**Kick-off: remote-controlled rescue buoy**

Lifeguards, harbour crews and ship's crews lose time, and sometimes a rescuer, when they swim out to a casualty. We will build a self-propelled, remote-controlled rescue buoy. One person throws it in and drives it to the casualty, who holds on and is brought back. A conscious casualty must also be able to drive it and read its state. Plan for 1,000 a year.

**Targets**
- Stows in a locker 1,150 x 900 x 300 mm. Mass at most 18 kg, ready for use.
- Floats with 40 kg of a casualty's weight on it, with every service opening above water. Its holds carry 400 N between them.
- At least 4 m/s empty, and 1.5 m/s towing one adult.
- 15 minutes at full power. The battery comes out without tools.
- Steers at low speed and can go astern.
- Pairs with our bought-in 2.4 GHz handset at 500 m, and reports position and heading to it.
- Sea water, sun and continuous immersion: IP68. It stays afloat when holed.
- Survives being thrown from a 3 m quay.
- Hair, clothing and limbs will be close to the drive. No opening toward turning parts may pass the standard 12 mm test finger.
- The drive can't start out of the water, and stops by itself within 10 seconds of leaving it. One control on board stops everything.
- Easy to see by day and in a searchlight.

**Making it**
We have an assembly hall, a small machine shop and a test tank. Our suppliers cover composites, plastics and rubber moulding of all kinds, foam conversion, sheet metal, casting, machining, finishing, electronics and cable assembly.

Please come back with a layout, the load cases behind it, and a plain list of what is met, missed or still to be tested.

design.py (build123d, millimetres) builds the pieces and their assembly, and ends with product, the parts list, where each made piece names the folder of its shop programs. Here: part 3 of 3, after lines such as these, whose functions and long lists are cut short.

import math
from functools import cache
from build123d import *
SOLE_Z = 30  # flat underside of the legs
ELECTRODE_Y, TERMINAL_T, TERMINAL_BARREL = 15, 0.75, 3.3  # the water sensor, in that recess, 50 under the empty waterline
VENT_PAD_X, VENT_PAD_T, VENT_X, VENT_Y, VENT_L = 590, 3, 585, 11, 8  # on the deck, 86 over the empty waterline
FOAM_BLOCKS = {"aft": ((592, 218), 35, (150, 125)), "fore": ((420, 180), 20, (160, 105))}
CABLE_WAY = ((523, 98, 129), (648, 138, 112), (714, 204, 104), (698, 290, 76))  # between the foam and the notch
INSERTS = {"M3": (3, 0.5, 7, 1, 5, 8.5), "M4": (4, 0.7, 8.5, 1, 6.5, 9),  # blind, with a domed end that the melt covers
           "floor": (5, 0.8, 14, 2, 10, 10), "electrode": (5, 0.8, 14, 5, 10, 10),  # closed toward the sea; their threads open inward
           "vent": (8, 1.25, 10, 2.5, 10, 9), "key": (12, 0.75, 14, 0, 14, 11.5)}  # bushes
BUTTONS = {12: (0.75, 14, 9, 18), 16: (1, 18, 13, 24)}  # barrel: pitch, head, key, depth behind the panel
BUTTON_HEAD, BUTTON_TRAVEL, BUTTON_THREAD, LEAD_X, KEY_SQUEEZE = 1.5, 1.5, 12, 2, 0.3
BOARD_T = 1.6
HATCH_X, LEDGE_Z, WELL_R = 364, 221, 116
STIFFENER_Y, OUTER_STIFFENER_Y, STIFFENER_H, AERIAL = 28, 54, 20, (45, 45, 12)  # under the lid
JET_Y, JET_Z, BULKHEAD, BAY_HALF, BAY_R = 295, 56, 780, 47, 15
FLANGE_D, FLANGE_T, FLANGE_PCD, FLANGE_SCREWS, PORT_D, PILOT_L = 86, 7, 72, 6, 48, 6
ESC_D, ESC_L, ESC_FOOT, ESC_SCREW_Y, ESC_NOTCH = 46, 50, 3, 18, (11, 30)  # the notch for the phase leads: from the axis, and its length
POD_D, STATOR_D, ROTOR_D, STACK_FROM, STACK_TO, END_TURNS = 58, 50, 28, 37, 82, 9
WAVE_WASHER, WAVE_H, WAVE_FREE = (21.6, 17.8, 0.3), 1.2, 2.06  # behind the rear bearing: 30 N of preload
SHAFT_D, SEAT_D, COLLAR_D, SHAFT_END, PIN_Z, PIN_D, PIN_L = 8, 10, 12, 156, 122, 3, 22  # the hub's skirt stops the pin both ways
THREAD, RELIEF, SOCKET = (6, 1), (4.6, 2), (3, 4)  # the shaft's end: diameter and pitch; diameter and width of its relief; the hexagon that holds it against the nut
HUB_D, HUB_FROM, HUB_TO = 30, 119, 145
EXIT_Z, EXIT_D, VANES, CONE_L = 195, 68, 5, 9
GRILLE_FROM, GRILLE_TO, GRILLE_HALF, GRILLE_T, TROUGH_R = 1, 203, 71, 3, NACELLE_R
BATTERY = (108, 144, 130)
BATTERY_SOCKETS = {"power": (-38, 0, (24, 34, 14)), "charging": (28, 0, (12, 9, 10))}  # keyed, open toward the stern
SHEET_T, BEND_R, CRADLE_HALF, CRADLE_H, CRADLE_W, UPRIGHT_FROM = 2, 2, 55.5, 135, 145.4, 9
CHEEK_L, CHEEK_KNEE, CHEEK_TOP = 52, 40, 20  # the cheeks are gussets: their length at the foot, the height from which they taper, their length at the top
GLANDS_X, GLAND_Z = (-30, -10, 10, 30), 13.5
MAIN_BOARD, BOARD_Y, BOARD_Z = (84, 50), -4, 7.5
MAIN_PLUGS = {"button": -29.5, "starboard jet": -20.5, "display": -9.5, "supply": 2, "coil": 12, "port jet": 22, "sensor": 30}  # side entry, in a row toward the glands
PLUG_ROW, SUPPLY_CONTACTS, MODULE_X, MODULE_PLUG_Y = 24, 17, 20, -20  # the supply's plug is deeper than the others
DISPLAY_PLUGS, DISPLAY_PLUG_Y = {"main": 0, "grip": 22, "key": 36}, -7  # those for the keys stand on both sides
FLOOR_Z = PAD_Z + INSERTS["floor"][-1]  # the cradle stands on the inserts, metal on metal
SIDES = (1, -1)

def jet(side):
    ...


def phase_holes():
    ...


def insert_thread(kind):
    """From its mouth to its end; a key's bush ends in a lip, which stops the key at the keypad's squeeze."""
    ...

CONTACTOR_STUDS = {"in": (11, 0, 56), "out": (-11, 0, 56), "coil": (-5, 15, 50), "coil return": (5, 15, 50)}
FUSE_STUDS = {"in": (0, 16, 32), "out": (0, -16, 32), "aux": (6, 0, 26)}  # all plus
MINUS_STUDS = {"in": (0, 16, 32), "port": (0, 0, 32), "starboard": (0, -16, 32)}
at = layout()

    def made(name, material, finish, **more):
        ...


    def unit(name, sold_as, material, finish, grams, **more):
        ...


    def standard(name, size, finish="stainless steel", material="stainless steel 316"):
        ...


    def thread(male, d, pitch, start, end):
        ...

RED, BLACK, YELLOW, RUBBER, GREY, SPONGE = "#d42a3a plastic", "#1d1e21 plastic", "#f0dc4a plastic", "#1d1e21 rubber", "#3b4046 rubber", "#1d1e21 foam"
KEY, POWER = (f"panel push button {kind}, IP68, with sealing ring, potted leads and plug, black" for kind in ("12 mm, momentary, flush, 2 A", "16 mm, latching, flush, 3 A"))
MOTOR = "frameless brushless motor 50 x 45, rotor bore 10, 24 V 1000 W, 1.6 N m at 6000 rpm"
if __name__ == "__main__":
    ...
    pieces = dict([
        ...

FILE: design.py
        made("Display housing", "ASA", BLACK), made("Bezel", "acrylic", BLACK), made("Window", "acrylic", "clear"),
        made("Display board", "FR4", "green"), made("Main board", "FR4", "green"),
        made("Hatch rim", "PA6-GF30", BLACK), made("Lid", "ASA", YELLOW), made("Hatch panel", "acrylic", BLACK),
        made("Latch plate", "PA6-GF30", BLACK), made("Latch knob", "PA6-GF30", BLACK), made("Latch cam", "stainless steel 316", "stainless steel"),
        *(made(name, "aluminium 6061-T6", "dark grey anodised aluminium") for name in ("Port ring", "Drive flange", "Motor housing")),
        made("Impeller sleeve", "stainless steel 316", "stainless steel"),
        made("Shaft", "stainless steel 316", "stainless steel", threads=thread(True, *THREAD, HUB_TO, SHAFT_END)),
        *(made(name, "PA6-GF30", BLACK) for name in ("Starboard impeller", "Port impeller", "Duct", "Nozzle", "Surround", "Intake grille")),
        made("Cradle half", "aluminium 5052-H32", "aluminium"),
        made("Control box", "PC", "light grey plastic"), made("Box lid", "PC", "light grey plastic"),
        *(unit(f"{side} strip", "self-adhesive retro-reflective marine tape, 25 mm wide, with an adhesive for flame-treated polyethylene", "PVC", "#f4f01e plastic", 1.5, flexible=True) for side in ("Starboard", "Port")),
        *(unit(name, f"moulded-in {sold_as} for rotational moulding, knurled and grooved, primed with polyethylene", "stainless steel 316", "stainless steel", grams, threads=thread(False, *INSERTS[kind][:2], *insert_thread(kind)))
          for name, kind, sold_as, grams in (("Insert M3", "M3", "blind insert M3", 1.25), ("Insert M4", "M4", "blind insert M4", 2.2), ("Floor insert", "floor", "closed tank insert M5", 7.1),
                                             ("Electrode", "electrode", "closed contact stud M5", 10.8), ("Vent bush", "vent", "threaded bush M8", 2.4), ("Key bush", "key", "threaded bush M12 x 0.75", 3.8))),
        unit("Electrode terminal", "crimp ring terminal M5, 0.5 to 1.5 mm2, tinned", "copper", "nickel", 0.5),
        unit("Wave washer", f"wave spring washer for bearing 608, 21.6 x 17.8 x 0.3, free height {WAVE_FREE}, 30 N", "spring steel", "blackened steel", 0.28, flexible=True),
        unit("Bore circlip", "bore circlip DIN 472 22 x 1, groove 23 x 1.1", "spring steel", "blackened steel", 1, flexible=True),
        unit("Shaft circlip", "shaft circlip DIN 471 8 x 0.8, groove 7.6 x 0.9", "spring steel", "blackened steel", 0.24, flexible=True),
        unit("Bumper limiter", "flanged compression limiter M4, 8.5 x 1.5, flange 12", "stainless steel 316", "stainless steel", 1.1),
        unit("Cover limiter", "flanged compression limiter M3, 7 x 0.7, flange 10", "stainless steel 316", "stainless steel", 0.45),
        unit("Display screw", "wafer head screw M3 x 10, head 8 x 1, hexagon socket 2, A4, with a nylon locking patch", "stainless steel 316", "stainless steel", 0.85, threads=thread(True, *INSERTS["M3"][:2], 0, -10)),
        unit("Cam washer", "large or penny washer ISO7093 M3, 9 x 0.8, stainless steel", "stainless steel 316", "stainless steel", 0.35),
        unit("Key switch", KEY, "stainless steel 316", BLACK, 5, threads=thread(True, 12, BUTTONS[12][0], 0, -BUTTON_THREAD)), unit("Key", KEY, "stainless steel 316", BLACK, 0.8),
        unit("Key nut", "panel nut M12 x 0.75", "brass", "nickel", 1.1, threads=thread(False, 12, BUTTONS[12][0], 0, 3)),
        unit("Power switch", POWER, "stainless steel 316", "blackened steel", 11, threads=thread(True, 16, 1, 0, -BUTTON_THREAD)), unit("Power key", POWER, "stainless steel 316", BLACK, 1.5),
        unit("Charging socket", "panel charging socket M16, 2 poles, 30 V 10 A, IP68, with flush screw cap, potted leads and plug", "stainless steel 316", "blackened steel", 14, threads=thread(True, 16, 1, 0, -BUTTON_THREAD)),
        unit("Panel nut", "panel nut M16 x 1", "brass", "nickel", 2.5, threads=thread(False, 16, 1, 0, 3)),
        unit("Vent", "screw-in membrane pressure vent M8 x 1.25, IP68", "PA6", BLACK, 0.8, threads=thread(True, *INSERTS["vent"][:2], 0, -VENT_L)),
        unit("LCD", "chip-on-glass segment LCD 86 x 23, I2C, 5 V", "glass", "#8c968e glass", 12),
        unit("Speed controller", "potted sensorless brushless speed controller, 6 to 8 cells, 60 A, 90 A peak, reversing, current limit, keyed latching sockets", "aluminium 6061-T6", "black anodised aluminium", 95),
        unit("Stator", MOTOR, "electrical steel", "copper", 470),
        unit("Rotor", MOTOR, "steel with neodymium magnets", "nickel", 175),
        unit("Lip seal", "rotary shaft seal 8 x 22 x 7, type A, nbr, stainless spring", "rubber NBR", RUBBER, 5),
        unit("Battery", "lithium polymer pack 7S, 25.9 V 30 Ah, 100 A, 150 A peak, with protection board, thermistor, fused 10 A charging port and lifting tab", "lithium cells in a plastic case", "#27447c plastic", 4300),
        unit("Strap", "polyester lashing strap 25 x 500 with cam buckle, 2.5 kN", "fabric webbing", "black fabric", 42),
        unit("Gland", "cable gland M12 x 1.5, nylon, IP68, multi-hole seal", "PA6", BLACK, 4, threads=thread(True, 12, 1.5, 0, -8)),
        unit("Gland nut", "locknut M12 x 1.5, nylon", "PA6", BLACK, 1, threads=thread(False, 12, 1.5, 0, 5)),
        unit("Radio receiver", "2.4 GHz telemetry receiver module, 5 V, self-adhesive", "ABS", BLACK, 9),
        unit("Satellite receiver", "GNSS receiver module with compass and attitude sensor, 5 V, self-adhesive", "ABS", BLACK, 12),
        unit("Aerial", "GNSS and 2.4 GHz aerial 45 x 45 x 12, potted, two coaxial leads, self-adhesive", "ABS", BLACK, 30),
        unit("Contactor", "sealed DC contactor 150 A, coil 24 V 3 W", "PBT-GF30", BLACK, 180),
        unit("Fuse block", "single-pole fuse block with 125 A main fuse and 3 A auxiliary fuse, barriers and terminal boots", "PBT-GF30", BLACK, 80),
        unit("Negative bar", "insulated bus bar 150 A, three M6 studs, barriers and terminal boots", "PBT-GF30", BLACK, 65),
        *(standard(name, "BEARING 608", material="stainless steel 420") for name in ("Bearing outer ring", "Bearing inner ring")),
        *(standard(name, size, RUBBER, "rubber NBR") for name, size in (("Stem seal", "ORING 8.5x2"), ("Flange seal", "ORING 52x3"), ("Pod seal", "ORING 46.5x2"))),
        *(standard(name, size) for name, size in {  # screws in metal threads carry a patch of thread-locker
            "Bumper screw": "ISO7380 M4x10", "Cover screw": "ISO7380 M3x10", "Display board screw": "TAPPING 2.2x6.5",
            "Rim screw": "ISO7380 M4x10", "Latch plate screw": "TAPPING 2.2x9.5", "Cam screw": "TAPPING 2.9x13", "Flange screw": "ISO4762 M5x16",
            "Controller screw": "ISO4762 M3x8", "Pod screw": "ISO10642 M3x10", "Drive pin": "ISO2338 3x22", "Impeller washer": "ISO7089 M6", "Impeller nut": "ISO7040 M6",
            "Duct screw": "ISO4762 M3x8", "Nozzle screw": "TAPPING 2.9x9.5", "Grille screw": "ISO7380 M4x10", "Electrode screw": "ISO7380 M5x8", "Standoff": "STANDOFF M4x8",
            "Cradle screw": "ISO7380 M5x8", "Box screw": "ISO4762 M4x45", "Main board screw": "TAPPING 2.9x6.5", "Power unit screw": "ISO7380 M4x10"}.items()),
        standard("Surround screw", "ISO7380 M4x10", "blackened steel")])

    def named(name, part=1, parts=1):
        """The copies of a piece, or those of the first or second of two like groups."""
        count = len(at[name]) // parts
        return [f"{name}-{k + 1}" for k in range((part - 1) * count, part * count)]

    def place(copy):
        name, number = copy.rsplit("-", 1)
        return at[name][int(number) - 1]

    def point(copy, *xyz):
        return (place(copy) * Pos(*xyz)).position

    def way(copy, *xyz):
        return point(copy, *xyz) - point(copy, 0, 0, 0)

    def put(names, travel, sense=1):
        """A step for each copy, along its own axis."""
        return [{"put": [name], "from": way(name, 0, 0, sense), "travel": travel} for name in names]

    def slide(names, direction, travel):
        return [{"put": names, "from": direction, "travel": travel}]

    def group(name, first, *steps):
        return [{"group": name, "steps": [{"put": [first]}, *(step for part in steps for step in part)]}]

    AFT, FORE, ABOVE, BELOW = (1, 0, 0), (-1, 0, 0), (0, 0, 1), (0, 0, -1)
    HANDS = {1: "Starboard", 2: "Port"}

    def bearing(k):
        return [f"Bearing outer ring-{k}", f"Bearing inner ring-{k}"]

    def jet_steps(n):
        """The bearings are pressed on the shaft by their inner rings; the flange is warmed to take the front one, and the rear one slides in.
        The bore's circlip waits on the shaft behind the front bearing; angled pliers seat it between flange and rotor, before the housing goes on."""
        own = lambda name: named(name, n, 2)
        return [*group(f"rotor {n}", f"Shaft-{n}", put(own("Rotor"), 80, -1), put(own("Bore circlip"), 20, -1), slide(bearing(2 * n - 1), FORE, 20), put(own("Shaft circlip"), 10, -1), slide(bearing(2 * n), AFT, 75)),
                *group(f"flange {n}", f"Drive flange-{n}", put(own("Pod seal"), 15), put(own("Flange seal"), 15, -1), slide([f"@rotor {n}"], AFT, 30)),
                *group(f"pod {n}", f"Motor housing-{n}", put(own("Stator") + own("Wave washer"), 100, -1), slide([f"@flange {n}"], FORE, 160),
                       put(own("Pod screw"), 20), put(own("Lip seal"), 65), put(own("Drive pin"), 40), put(own("Speed controller"), 20), put(own("Controller screw"), 60)),
                *group(f"impeller {n}", f"{HANDS[n]} impeller-1", put(own("Impeller sleeve"), 30, -1)),
                *slide([f"@pod {n}"], AFT, 280), *put(own("Flange screw"), 230), *put(own("Duct"), 120), *put(own("Duct screw"), 120), *slide([f"@impeller {n}"], AFT, 110),
                *put(own("Impeller washer"), 80), *put(own("Impeller nut"), 80), *put(own("Nozzle"), 80), *put(own("Nozzle screw"), 80),
                *put(own("Baffle"), 40), *put(own("Surround"), 20), *put(own("Surround screw"), 25), *put(own("Intake grille"), 30, -1), *put(own("Grille screw"), 45)]

    def cradle_steps(n, standoffs, *fitted, **more):
        """Built and wired on the bench, lowered through the hatch and slid on to its inserts. For service it comes out the same way, on its leads, and no seal is broken."""
        inward = (1 if n == 1 else -1) * (CRADLE_HALF - 2)
        return [*group(f"cradle {n}", f"Cradle half-{n}", put(standoffs, 12, -1), *fitted), {"put": [f"@cradle {n}"], "path": [(0, 0, 3), (inward, 0, 0), (0, 0, 220)], **more}]

    def members(steps):
        return [name for step in steps for name in (members(step["steps"]) if "group" in step else step["put"]) if name[0] != "@"]

    def foam_step(copy, which, side):
        """Down through the hatch, and outboard up the slope of the bottom."""
        x, y = FOAM_BLOCKS[which][0]
        inboard = Vector(HATCH_X - x, -side * y)
        return {"put": [copy], "path": [inboard * 0.4 - Vector(0, 0, 6), inboard * 0.6 + Vector(0, 0, 6), (0, 0, 200)]}

    def key(k):
        return slide([f"Key switch-{k}", f"Key-{k}"], way(f"Key-{k}", 0, 0, 1), 40)

    def latch_steps(n):
        """Built on the bench, threaded through the lid with its cam along the rim, then turned under the rim and screwed down."""
        own, knob = lambda name: named(name, n, 2), f"Latch knob-{n}"
        return [*group(f"latch {n}", f"Latch plate-{n}", put(own("Stem seal"), 15), put([knob], 35), put(own("Latch cam"), 10, -1), put(own("Cam washer"), 10), put(own("Cam screw"), 20)),
                {"put": [f"@latch {n}"], "turn": {"at": point(knob, 0, 0, 0), "axis": ABOVE, "angle": 90}, "path": [(0, 0, 12), way(knob, 4.4, 0, 0), (0, 0, 30)]}, *put(own("Latch plate screw"), 15)]

    FACE = way("Bezel-1", 0, 0, 1)

    fore_half = [
        *group("box lid", "Box lid-1", put(["Radio receiver-1", "Satellite receiver-1"], 15)),
        *group("box", "Control box-1", put(named("Gland"), 15),
               [{"put": [nut], "path": [way(nut, 0, 0, 7), way("Control box-1", 0, 0, 40)]} for nut in named("Gland nut")], put(["Main board-1"] + named("Main board screw"), 40)),
        *cradle_steps(1, named("Standoff")[:4], slide(["@box"], FORE, 10), put(["Box gasket-1"], 10), slide(["@box lid"], FORE, 20), put(named("Box screw"), 50))]
    order = [
        {"put": ["Hull-1"]},
        {"put": [copy for name in ("Insert M3", "Insert M4", "Floor insert", "Electrode", "Vent bush", "Key bush", "Port ring") for copy in named(name)], "in_place": "moulded"},
        *(foam_step(f"{hand} {block}-1", which, side) for block, which in (("foam", "aft"), ("fore foam", "fore")) for hand, side in zip(HANDS.values(), SIDES)),
        *jet_steps(1), *jet_steps(2),
        *put(named("Oblong insert") + named("Round plug") + named("Vent pad") + named("Vent"), 30), *put(named("Electrode terminal") + named("Electrode screw"), 210),
        *slide(named("Keypad"), ABOVE, 40), *(step for k in (1, 2, 3, 4) for step in key(k)),
        *slide(["Starboard grip cover-1"], (0, 1, 0), 60), *slide(["Port grip cover-1"], (0, -1, 0), 60), *put(named("Cover limiter") + named("Cover screw"), 20),
        *slide(["Bumper-1"], FORE, 170), *put(named("Bumper limiter") + named("Bumper screw"), 25), *slide(["Starboard strip-1", "Port strip-1"], ABOVE, 60),
        *group("display board", "Display board-1", put(["LCD-1"], 10)),
        *group("display", "Display housing-1", slide(["@display board"], -FACE, 15), put(named("Display board screw"), 15), key(5), key(6), put(named("Key nut"), 30)),
        *put(["Display gasket-1"], 20), *slide(["@display"], FACE, 40), *put(named("Display screw") + ["Bezel-1", "Window-1"], 20),
        *fore_half,  # it waits ahead of its place while the aft half goes in
        *cradle_steps(2, named("Standoff")[4:], put(["Contactor-1", "Fuse block-1", "Negative bar-1"], 10), put(named("Power unit screw"), 70), aside=dict.fromkeys(members(fore_half), (-CHEEK_L, 0, 3))),
        *put(named("Cradle screw") + named("Cushion"), 210), *put(["Rim gasket-1", "Hatch rim-1"] + named("Rim screw") + ["Hatch seal-1"], 35), *put(["Battery-1"], 210), {"put": named("Strap"), "in_place": "threaded"},
        *group("lid", "Lid-1", put(["Hatch panel-1"], 10), slide(["Power switch-1", "Power key-1"], ABOVE, 35), put(["Charging socket-1", *named("Panel nut"), "Aerial-1"], 35)),
        *slide(["@lid"], ABOVE, 60), *latch_steps(1), *latch_steps(2)]

    joins = [
        *([cap, "Hull-1", "snap"] for cap in named("Oblong insert") + named("Round plug")),
        *([f"{side} strip-1", "Hull-1", "glue"] for side in HANDS.values()),
        ["Bezel-1", "Display housing-1", "glue"],  # on an adhesive film, which peels off to bare the screws
        ["Window-1", "Display housing-1", "glue"], ["LCD-1", "Display board-1", "solder"], ["Hatch seal-1", "Hatch rim-1", "glue"], ["Aerial-1", "Lid-1", "glue"],
        ["Radio receiver-1", "Box lid-1", "glue"], ["Satellite receiver-1", "Box lid-1", "glue"],
        *([part, "Lid-1", "glue"] for part in ("Hatch panel-1", *named("Latch plate"))),  # bedded in sealant, and held by their nuts and screws
        *([strap, half, "tie"] for strap in named("Strap") for half in named("Cradle half")),  # looped through its slot and closed by its buckle
        *(join for n in HANDS for join in (
            [f"Stator-{n}", f"Motor housing-{n}", "glue"], [f"Rotor-{n}", f"Shaft-{n}", "glue"],  # with a retaining compound for 180 C, and its activator on the stainless shaft
            [f"Drive pin-{n}", f"Shaft-{n}", "press"], [f"Bearing outer ring-{2 * n - 1}", f"Drive flange-{n}", "press"], [f"{HANDS[n]} impeller-1", f"Impeller sleeve-{n}", "overmould"],
            *([inner, f"Shaft-{n}", "press"] for inner in named("Bearing inner ring", n, 2)), *([seal, f"Motor housing-{n}", "press"] for seal in named("Lip seal", n, 2)))),
        *([standoff, f"Cradle half-{1 if k < 4 else 2}", "press"] for k, standoff in enumerate(named("Standoff")))]

    KEYS = {1: "faster key", 2: "right key", 3: "slower key", 4: "left key", 5: "mode key", 6: "start key"}
    bodies = {
        "hull": ["Hull-1"],
        **{f"{side.lower()} impeller": [f"{side} impeller-1", *(copy for name in ("Shaft", "Rotor", "Bearing inner ring", "Shaft circlip", "Drive pin", "Impeller sleeve", "Impeller washer", "Impeller nut") for copy in named(name, n, 2))] for n, side in HANDS.items()},
        "lid": [copy for name in ("Lid", "Latch plate", "Latch plate screw", "Stem seal", "Hatch panel", "Power switch", "Charging socket", "Panel nut", "Aerial") for copy in named(name)],
        **{f"{side.lower()} latch": [f"{name}-{n}" for name in ("Latch knob", "Latch cam", "Cam washer", "Cam screw")] for n, side in HANDS.items()},
        **{name: [f"Key-{k}"] for k, name in KEYS.items()}, "power key": ["Power key-1"]}

    def joint(name, kind, on, copy, sense=1, **more):
        return {"name": name, "type": kind, "on": on, "moves": name, "at": point(copy, 0, 0, 0), "axis": way(copy, 0, 0, sense), **more}

    # The impellers are of opposite hand; each drives ahead when its joint turns forward
    joints = [
        joint("starboard impeller", "hinge", "hull", "Shaft-1", -1), joint("port impeller", "hinge", "hull", "Shaft-2"),
        # The lid lifts right off and is laid on the deck, on its leads
        joint("lid", "slide", "hull", "Lid-1", range=[0, 60], after={"starboard latch": 90, "port latch": 90}, comes_out=True, holds_by="hand"),
        # Shut, a latch is held above all by its cam, which the hatch seal presses on the rim; open, by its stem's O-ring
        *(joint(f"{side.lower()} latch", "hinge", "lid", f"Latch knob-{n}", range=[0, 90], holds_by=[f"Stem seal-{n}", f"Latch knob-{n}"]) for n, side in HANDS.items()),
        *(joint(name, "slide", "hull", f"Key-{k}", -1, range=[0, BUTTON_TRAVEL]) for k, name in KEYS.items()),
        joint("power key", "slide", "lid", "Power key-1", -1, range=[0, BUTTON_TRAVEL])]

    def cable(d, colour, *corners, body="hull"):
        """Straight runs from corner to corner, with bends of three and a half diameters' radius."""
        corners = [Vector(corner) for corner in corners]
        runs = [(b - a).normalized() for a, b in zip(corners, corners[1:])]
        through = [[body, corners[0], runs[0]]]
        for corner, come, go in zip(corners[1:], runs, runs[1:]):
            reach = max(3.5 * d * math.tan(math.radians(come.get_angle(go)) / 2), d / 2)
            through += [[body, corner - come * reach, come], [body, corner + go * reach, go]]
        return {"d": d, "finish": f"{colour} rubber", "through": [*through, [body, corners[-1], runs[-1]]]}

    def to_lid(lead, end, heading):
        """The lead goes on to a fitting of the lid in a bow."""
        return {**lead, "through": [*lead["through"], ["lid", end, heading]]}

    def lid_lead(fitting, pole):
        return point(fitting, 0, pole * LEAD_X, -BUTTONS[16][3])

    def charging_loop(pole):
        """From the battery aft under the deck and back: slack for the lid to lift, and to be unplugged."""
        lane, end = 2 * pole, lid_lead("Charging socket-1", pole)
        return [battery("charging", lane), battery("charging", lane, 10), (450, 14 + lane, 198), (510 + lane, 14 + lane, 192), (510 + lane, -14 - lane, 192 + lane),
                (470, -14 - lane, 192 + lane), (end.X, end.Y, 192 + lane), end - Vector(0, 0, 6)]

    def fuse(stud, *off):
        return point("Fuse block-1", *(Vector(FUSE_STUDS[stud]) + Vector(off)))

    def minus(stud, *off):
        return point("Negative bar-1", *(Vector(MINUS_STUDS[stud]) + Vector(off)))

    def contactor(stud, *off):
        return point("Contactor-1", *(Vector(CONTACTOR_STUDS[stud]) + Vector(off)))

    def battery(socket, y=0, aft=0):
        x, mid, size = BATTERY_SOCKETS[socket]
        return point("Battery-1", x + size[0] / 2 + aft, mid + y, BATTERY[2] + size[2] - 5)

    def to_jet(side, lane):
        """Along the foam to a socket of the speed controller."""
        return [*((x, side * y, z + lane) for x, y, z in CABLE_WAY), (BULKHEAD - PILOT_L - ESC_L, side * JET_Y, JET_Z + lane)]

    def from_board(plug, across, up=0, pin=0, start=PLUG_ROW):
        """From a pin of a plug of the main board out through a hole of the nearest gland, so far from their middles."""
        gland = min(GLANDS_X, key=lambda x: abs(x - MAIN_PLUGS[plug])) + across
        return [point("Main board-1", MAIN_PLUGS[plug] + pin, start, BOARD_T + 2.5), *(point("Control box-1", gland, y, GLAND_Z + up) for y in (27.5, 66 + up))]

    def to_aerial(pole, *corners):
        """From a receiver, by these corners in the box, through the display cable's gland; its bow to port is the slack for the lid to lift."""
        lead = cable(1.4, "black", *(point("Control box-1", *corner) for corner in (*corners, *((GLANDS_X[1] + pole, y, GLAND_Z + 2.1) for y in (22, 72 - pole)))),
                     *((x, y, 211 - pole) for x, y in ((296, -56), (354 + 2 * pole, -56), (354 + 2 * pole, -12 - 5 * pole))))
        return to_lid(lead, point("Aerial-1", -8, 5 * pole, AERIAL[2]), ABOVE)

    def alongside(y, z=178):
        """Round the battery, to the stern."""
        return [(290, y, 200), (340, y, z), (470, y, z)]

    def to_display(plug, side, pin=0):
        """Into a plug of the display board, so far from its middle."""
        return [point("Display board-1", side * DISPLAY_PLUGS[plug] + pin, DISPLAY_PLUG_Y, BOARD_T + z) for z in (26, 6)]

    def key_lead(k, pole, behind=0):
        return point(f"Key switch-{k}", pole * LEAD_X, 0, -BUTTONS[12][3] - behind)

    def grip_lead(k, side, pole):
        """From a key's back through the grip's hollow root; the outer key's leads pass behind the inner key."""
        outer, lane = k % 2 == 0, 0.8 * pole
        return [key_lead(k, pole), key_lead(k, pole, 6), *[(244 + lane, side * 208, 148)] * outer, (215 + 4 * outer + lane, side * 150, 152), *to_display("grip", side, 4 * outer - 2 + pole)]

    def module_leads(x, edge, pins):
        """From the edge of a receiver down to its plug: plus, minus and the signals."""
        row = BOARD_Y + MODULE_PLUG_Y
        return [cable(1.2, ("red", "black", "white")[min(k, 2)], *(point("Control box-1", x + 2 * k + 1 - pins, y, z) for y, z in ((edge, 33), (row, 33), (row, 15)))) for k in range(pins)]

    POLES = ((-1, "grey"), (1, "black"))

    # Rails:   25.9 V, 83 A at full thrust at rest, 93 A at 23 V: battery, 125 A fuse, contactor, then half to each speed controller; the return by the negative bar, 100 from the fuse block
    #          25.9 V, 0.5 A: 3 A auxiliary fuse to the main board, where the power button switches it; it feeds the contactor's coil and a 5 V 1 A regulator
    #          5 V, 0.3 A: main board, radio and satellite receivers, display board
    #          29.4 V, 8 A: charging socket to the battery's own fused port
    # Motors:  each has its speed controller on its flange, and three phase leads that are potted in the flange and plug into it; sensorless, no brake;
    #          the main board sends each controller a pulse signal, and reads its current and speed back over the same cable; each is limited to 48 A, and to 65 A for two seconds
    # Sensors: satellite receiver, compass and attitude sensor in the control box, with the aerial under the lid; two electrodes under the belly that feel water; six keys, read by the display board
    # Stop:    the power button opens the contactor's coil and so cuts both drives. The main board arms them when the electrodes are wet, and drops the contactor on stall,
    #          on overheating, or when the electrodes have been dry for five seconds and the jets run light
    # Pick-up: after two seconds of zero command both jets stay off, and the grips' keys are dead, until the start key is pressed or the handset holds ahead for three seconds;
    #          a cut for hair or cord (a fifth more current for 0.1 s than clear water takes at that speed) lasts until the command has been back at zero for two seconds; only then does the same restart work
    # Leads end in booted ring terminals on studs and in keyed plugs; those of the jets, keys, cradle and lid have a loop of slack for service
    cables = [
        # The battery's leads lie side by side in one sleeve as far as the fuse block, where minus crosses behind plus: so their fields cancel at the compass. The sleeve isn't drawn
        cable(8, "red", battery("power", -8), battery("power", -8, 9), battery("power", 18, 48), fuse("in", 0, 51, 3), fuse("in", 0, 3, 3)),
        cable(8, "black", battery("power", 8), battery("power", 8, 9), battery("power", 28, 48), fuse("in", 22, 51, 33), minus("in", 40, 14, 11), minus("in", 3, 0, 3)),
        cable(8, "red", fuse("out", 0, 0, 6), fuse("out", -8, 2, 32), contactor("in", 3, 0, 5)),
        cable(6, "red", contactor("out", 0, 0, 6), contactor("out", 0, 2, 32), *to_jet(1, 9)),
        cable(6, "red", contactor("out", -3, 0, 3), *to_jet(-1, 9)),
        cable(6, "black", minus("starboard", 0, 0, 6), minus("starboard", 2, -2, 32), *to_jet(1, -9)),
        cable(6, "black", minus("port", 0, 0, 6), minus("port", -6, -8, 22), *to_jet(-1, -9)),
        *(cable(4.2, colour, *((jet(side) * Pos(x, y, z)).position for z in (-PILOT_L - ESC_NOTCH[1] - 8, STACK_FROM - END_TURNS))) for side in SIDES for (x, y), colour in zip(phase_holes(), ("red", "yellow", "blue"))),
        cable(3, "grey", *from_board("starboard jet", 1.7), *alongside(88), *to_jet(1, 0)),
        cable(3, "grey", *from_board("port jet", -1.7), *alongside(-88), *to_jet(-1, 0)),
        cable(1.8, "red", *from_board("supply", -1.2, -1.2, 2, SUPPLY_CONTACTS), *alongside(94, 176), fuse("aux", 30, 0, 3), fuse("aux", 3, 0, 3)),
        cable(1.8, "black", *from_board("supply", -1.2, 1.2, -2, SUPPLY_CONTACTS), *alongside(-82, 180), minus("port", -30, 0, 2), minus("port", -3, 0, 2)),
        *(cable(1.8, colour, *from_board("coil", 1.2, 1.2 * pole, 2.5 * pole), *alongside(-94, 178 + 2 * pole), contactor(stud, -40, 26 + 2 * pole, 3), contactor(stud, 0, 24 + 2 * pole, 3), contactor(stud, 0, 3, 3))
          for pole, colour, stud in ((-1, "blue", "coil"), (1, "black", "coil return"))),
        *(cable(1.5, "green", *from_board("sensor", 1.7, 0.9 * side, side), (294 + side, -68, 198), (294 + side, -68, FLOOR_Z + 2), *(point(f"Electrode terminal-{n}", x, 0, TERMINAL_BARREL / 2) for x in (70 + side, 8)))
          for n, side in zip(HANDS, SIDES)),
        *(to_lid(cable(1.5, colour, *from_board("button", -1.7, 0.9 * pole, 1.25 * pole), (302, 56 + pole, 202), (365, 56 + pole, 199.5), (405, 24 + pole, 199.5)), lid_lead("Power switch-1", pole), ABOVE) for pole, colour in POLES),
        *(to_lid(cable(2.6, colour, *charging_loop(pole)), lid_lead("Charging socket-1", pole), ABOVE) for pole, colour in ((-1, "black"), (1, "red"))),
        to_aerial(-1, (-11, 8, 30), (-11, 8, 17)), to_aerial(1, (8, 6, 28), (8, 6, 21), (-9, 12, 19)),
        cable(4, "black", *from_board("display", 0, -1.2), *to_display("main", 1)),
        *(cable(1.3, colour, *grip_lead(k, side, pole)) for k, side in ((1, 1), (2, 1), (3, -1), (4, -1)) for pole, colour in POLES),
        *(cable(1.3, colour, key_lead(k, pole), key_lead(k, pole, 14) - Vector(0, side * 12, 0), *to_display("key", side, pole)) for k, side in ((5, 1), (6, -1)) for pole, colour in POLES),
        *module_leads(-MODULE_X, -9, 4), *module_leads(MODULE_X, -13, 6)]

    product = {
        "name": "Remote-controlled water rescue buoy", "yearly": 1000,
        "balances": True,
        "pieces": pieces, "bodies": bodies, "joins": joins, "joints": joints, "order": order, "cables": cables,
        "bends": [["Hatch seal-1", "Lid-1"]],
        "stops": [{"joint": f"{side.lower()} latch", "at": angle, "between": [f"Latch cam-{n}", f"Latch plate-{n}"]} for n, side in HANDS.items() for angle in (0, 90)],
        "drives": [{"joint": f"{side.lower()} impeller", "by": [f"Stator-{n}", f"Rotor-{n}"], "rated": 1.6, "peak": 2.3, "speed": 36000} for n, side in HANDS.items()],
        # It has no tool: the casualty bears on the grips and, with the chest, on the deck. Under 40 kg, which act between them, it floats 3 degrees nose down with the hatch clear
        "tools": [{"on": "Hull-1", "at": (495, 0, 224), "payload_kg": 40}],
        "carries": [{"on": ["Hull-1"], "newtons": 400}],
        "show": [{"move": {"power key": BUTTON_TRAVEL}, "seconds": 0.4}, {"move": {"power key": 0, "faster key": BUTTON_TRAVEL}, "seconds": 0.4},
                 {"move": {"starboard impeller": 1440, "port impeller": 1440}, "seconds": 2, "steady": True},
                 {"move": {"faster key": 0, "left key": BUTTON_TRAVEL, "starboard impeller": 2520, "port impeller": 1080}, "seconds": 1.4, "steady": True},
                 {"move": {"left key": 0, "starboard latch": 90, "port latch": 90}, "seconds": 0.7}, {"move": {"lid": 45}, "seconds": 0.7},
                 {"move": {"lid": 0}, "seconds": 0.5}, {"move": {"starboard latch": 0, "port latch": 0}, "seconds": 0.5}],
        "spec": {"size": [1000, 800, 255], "grams": 14700, "volts": 25.9, "watts": 2150, "ip": 68,
                 "flows": [{"of": "sea water", "bar": 0.3, "in": point(f"Intake grille-{n}", GRILLE_TO / 3, 0, -SOLE_Z / 2), "out": point(f"Nozzle-{n}", -EXIT_D / 3, 0, EXIT_Z - 3), "bore": 15} for n in HANDS]}}
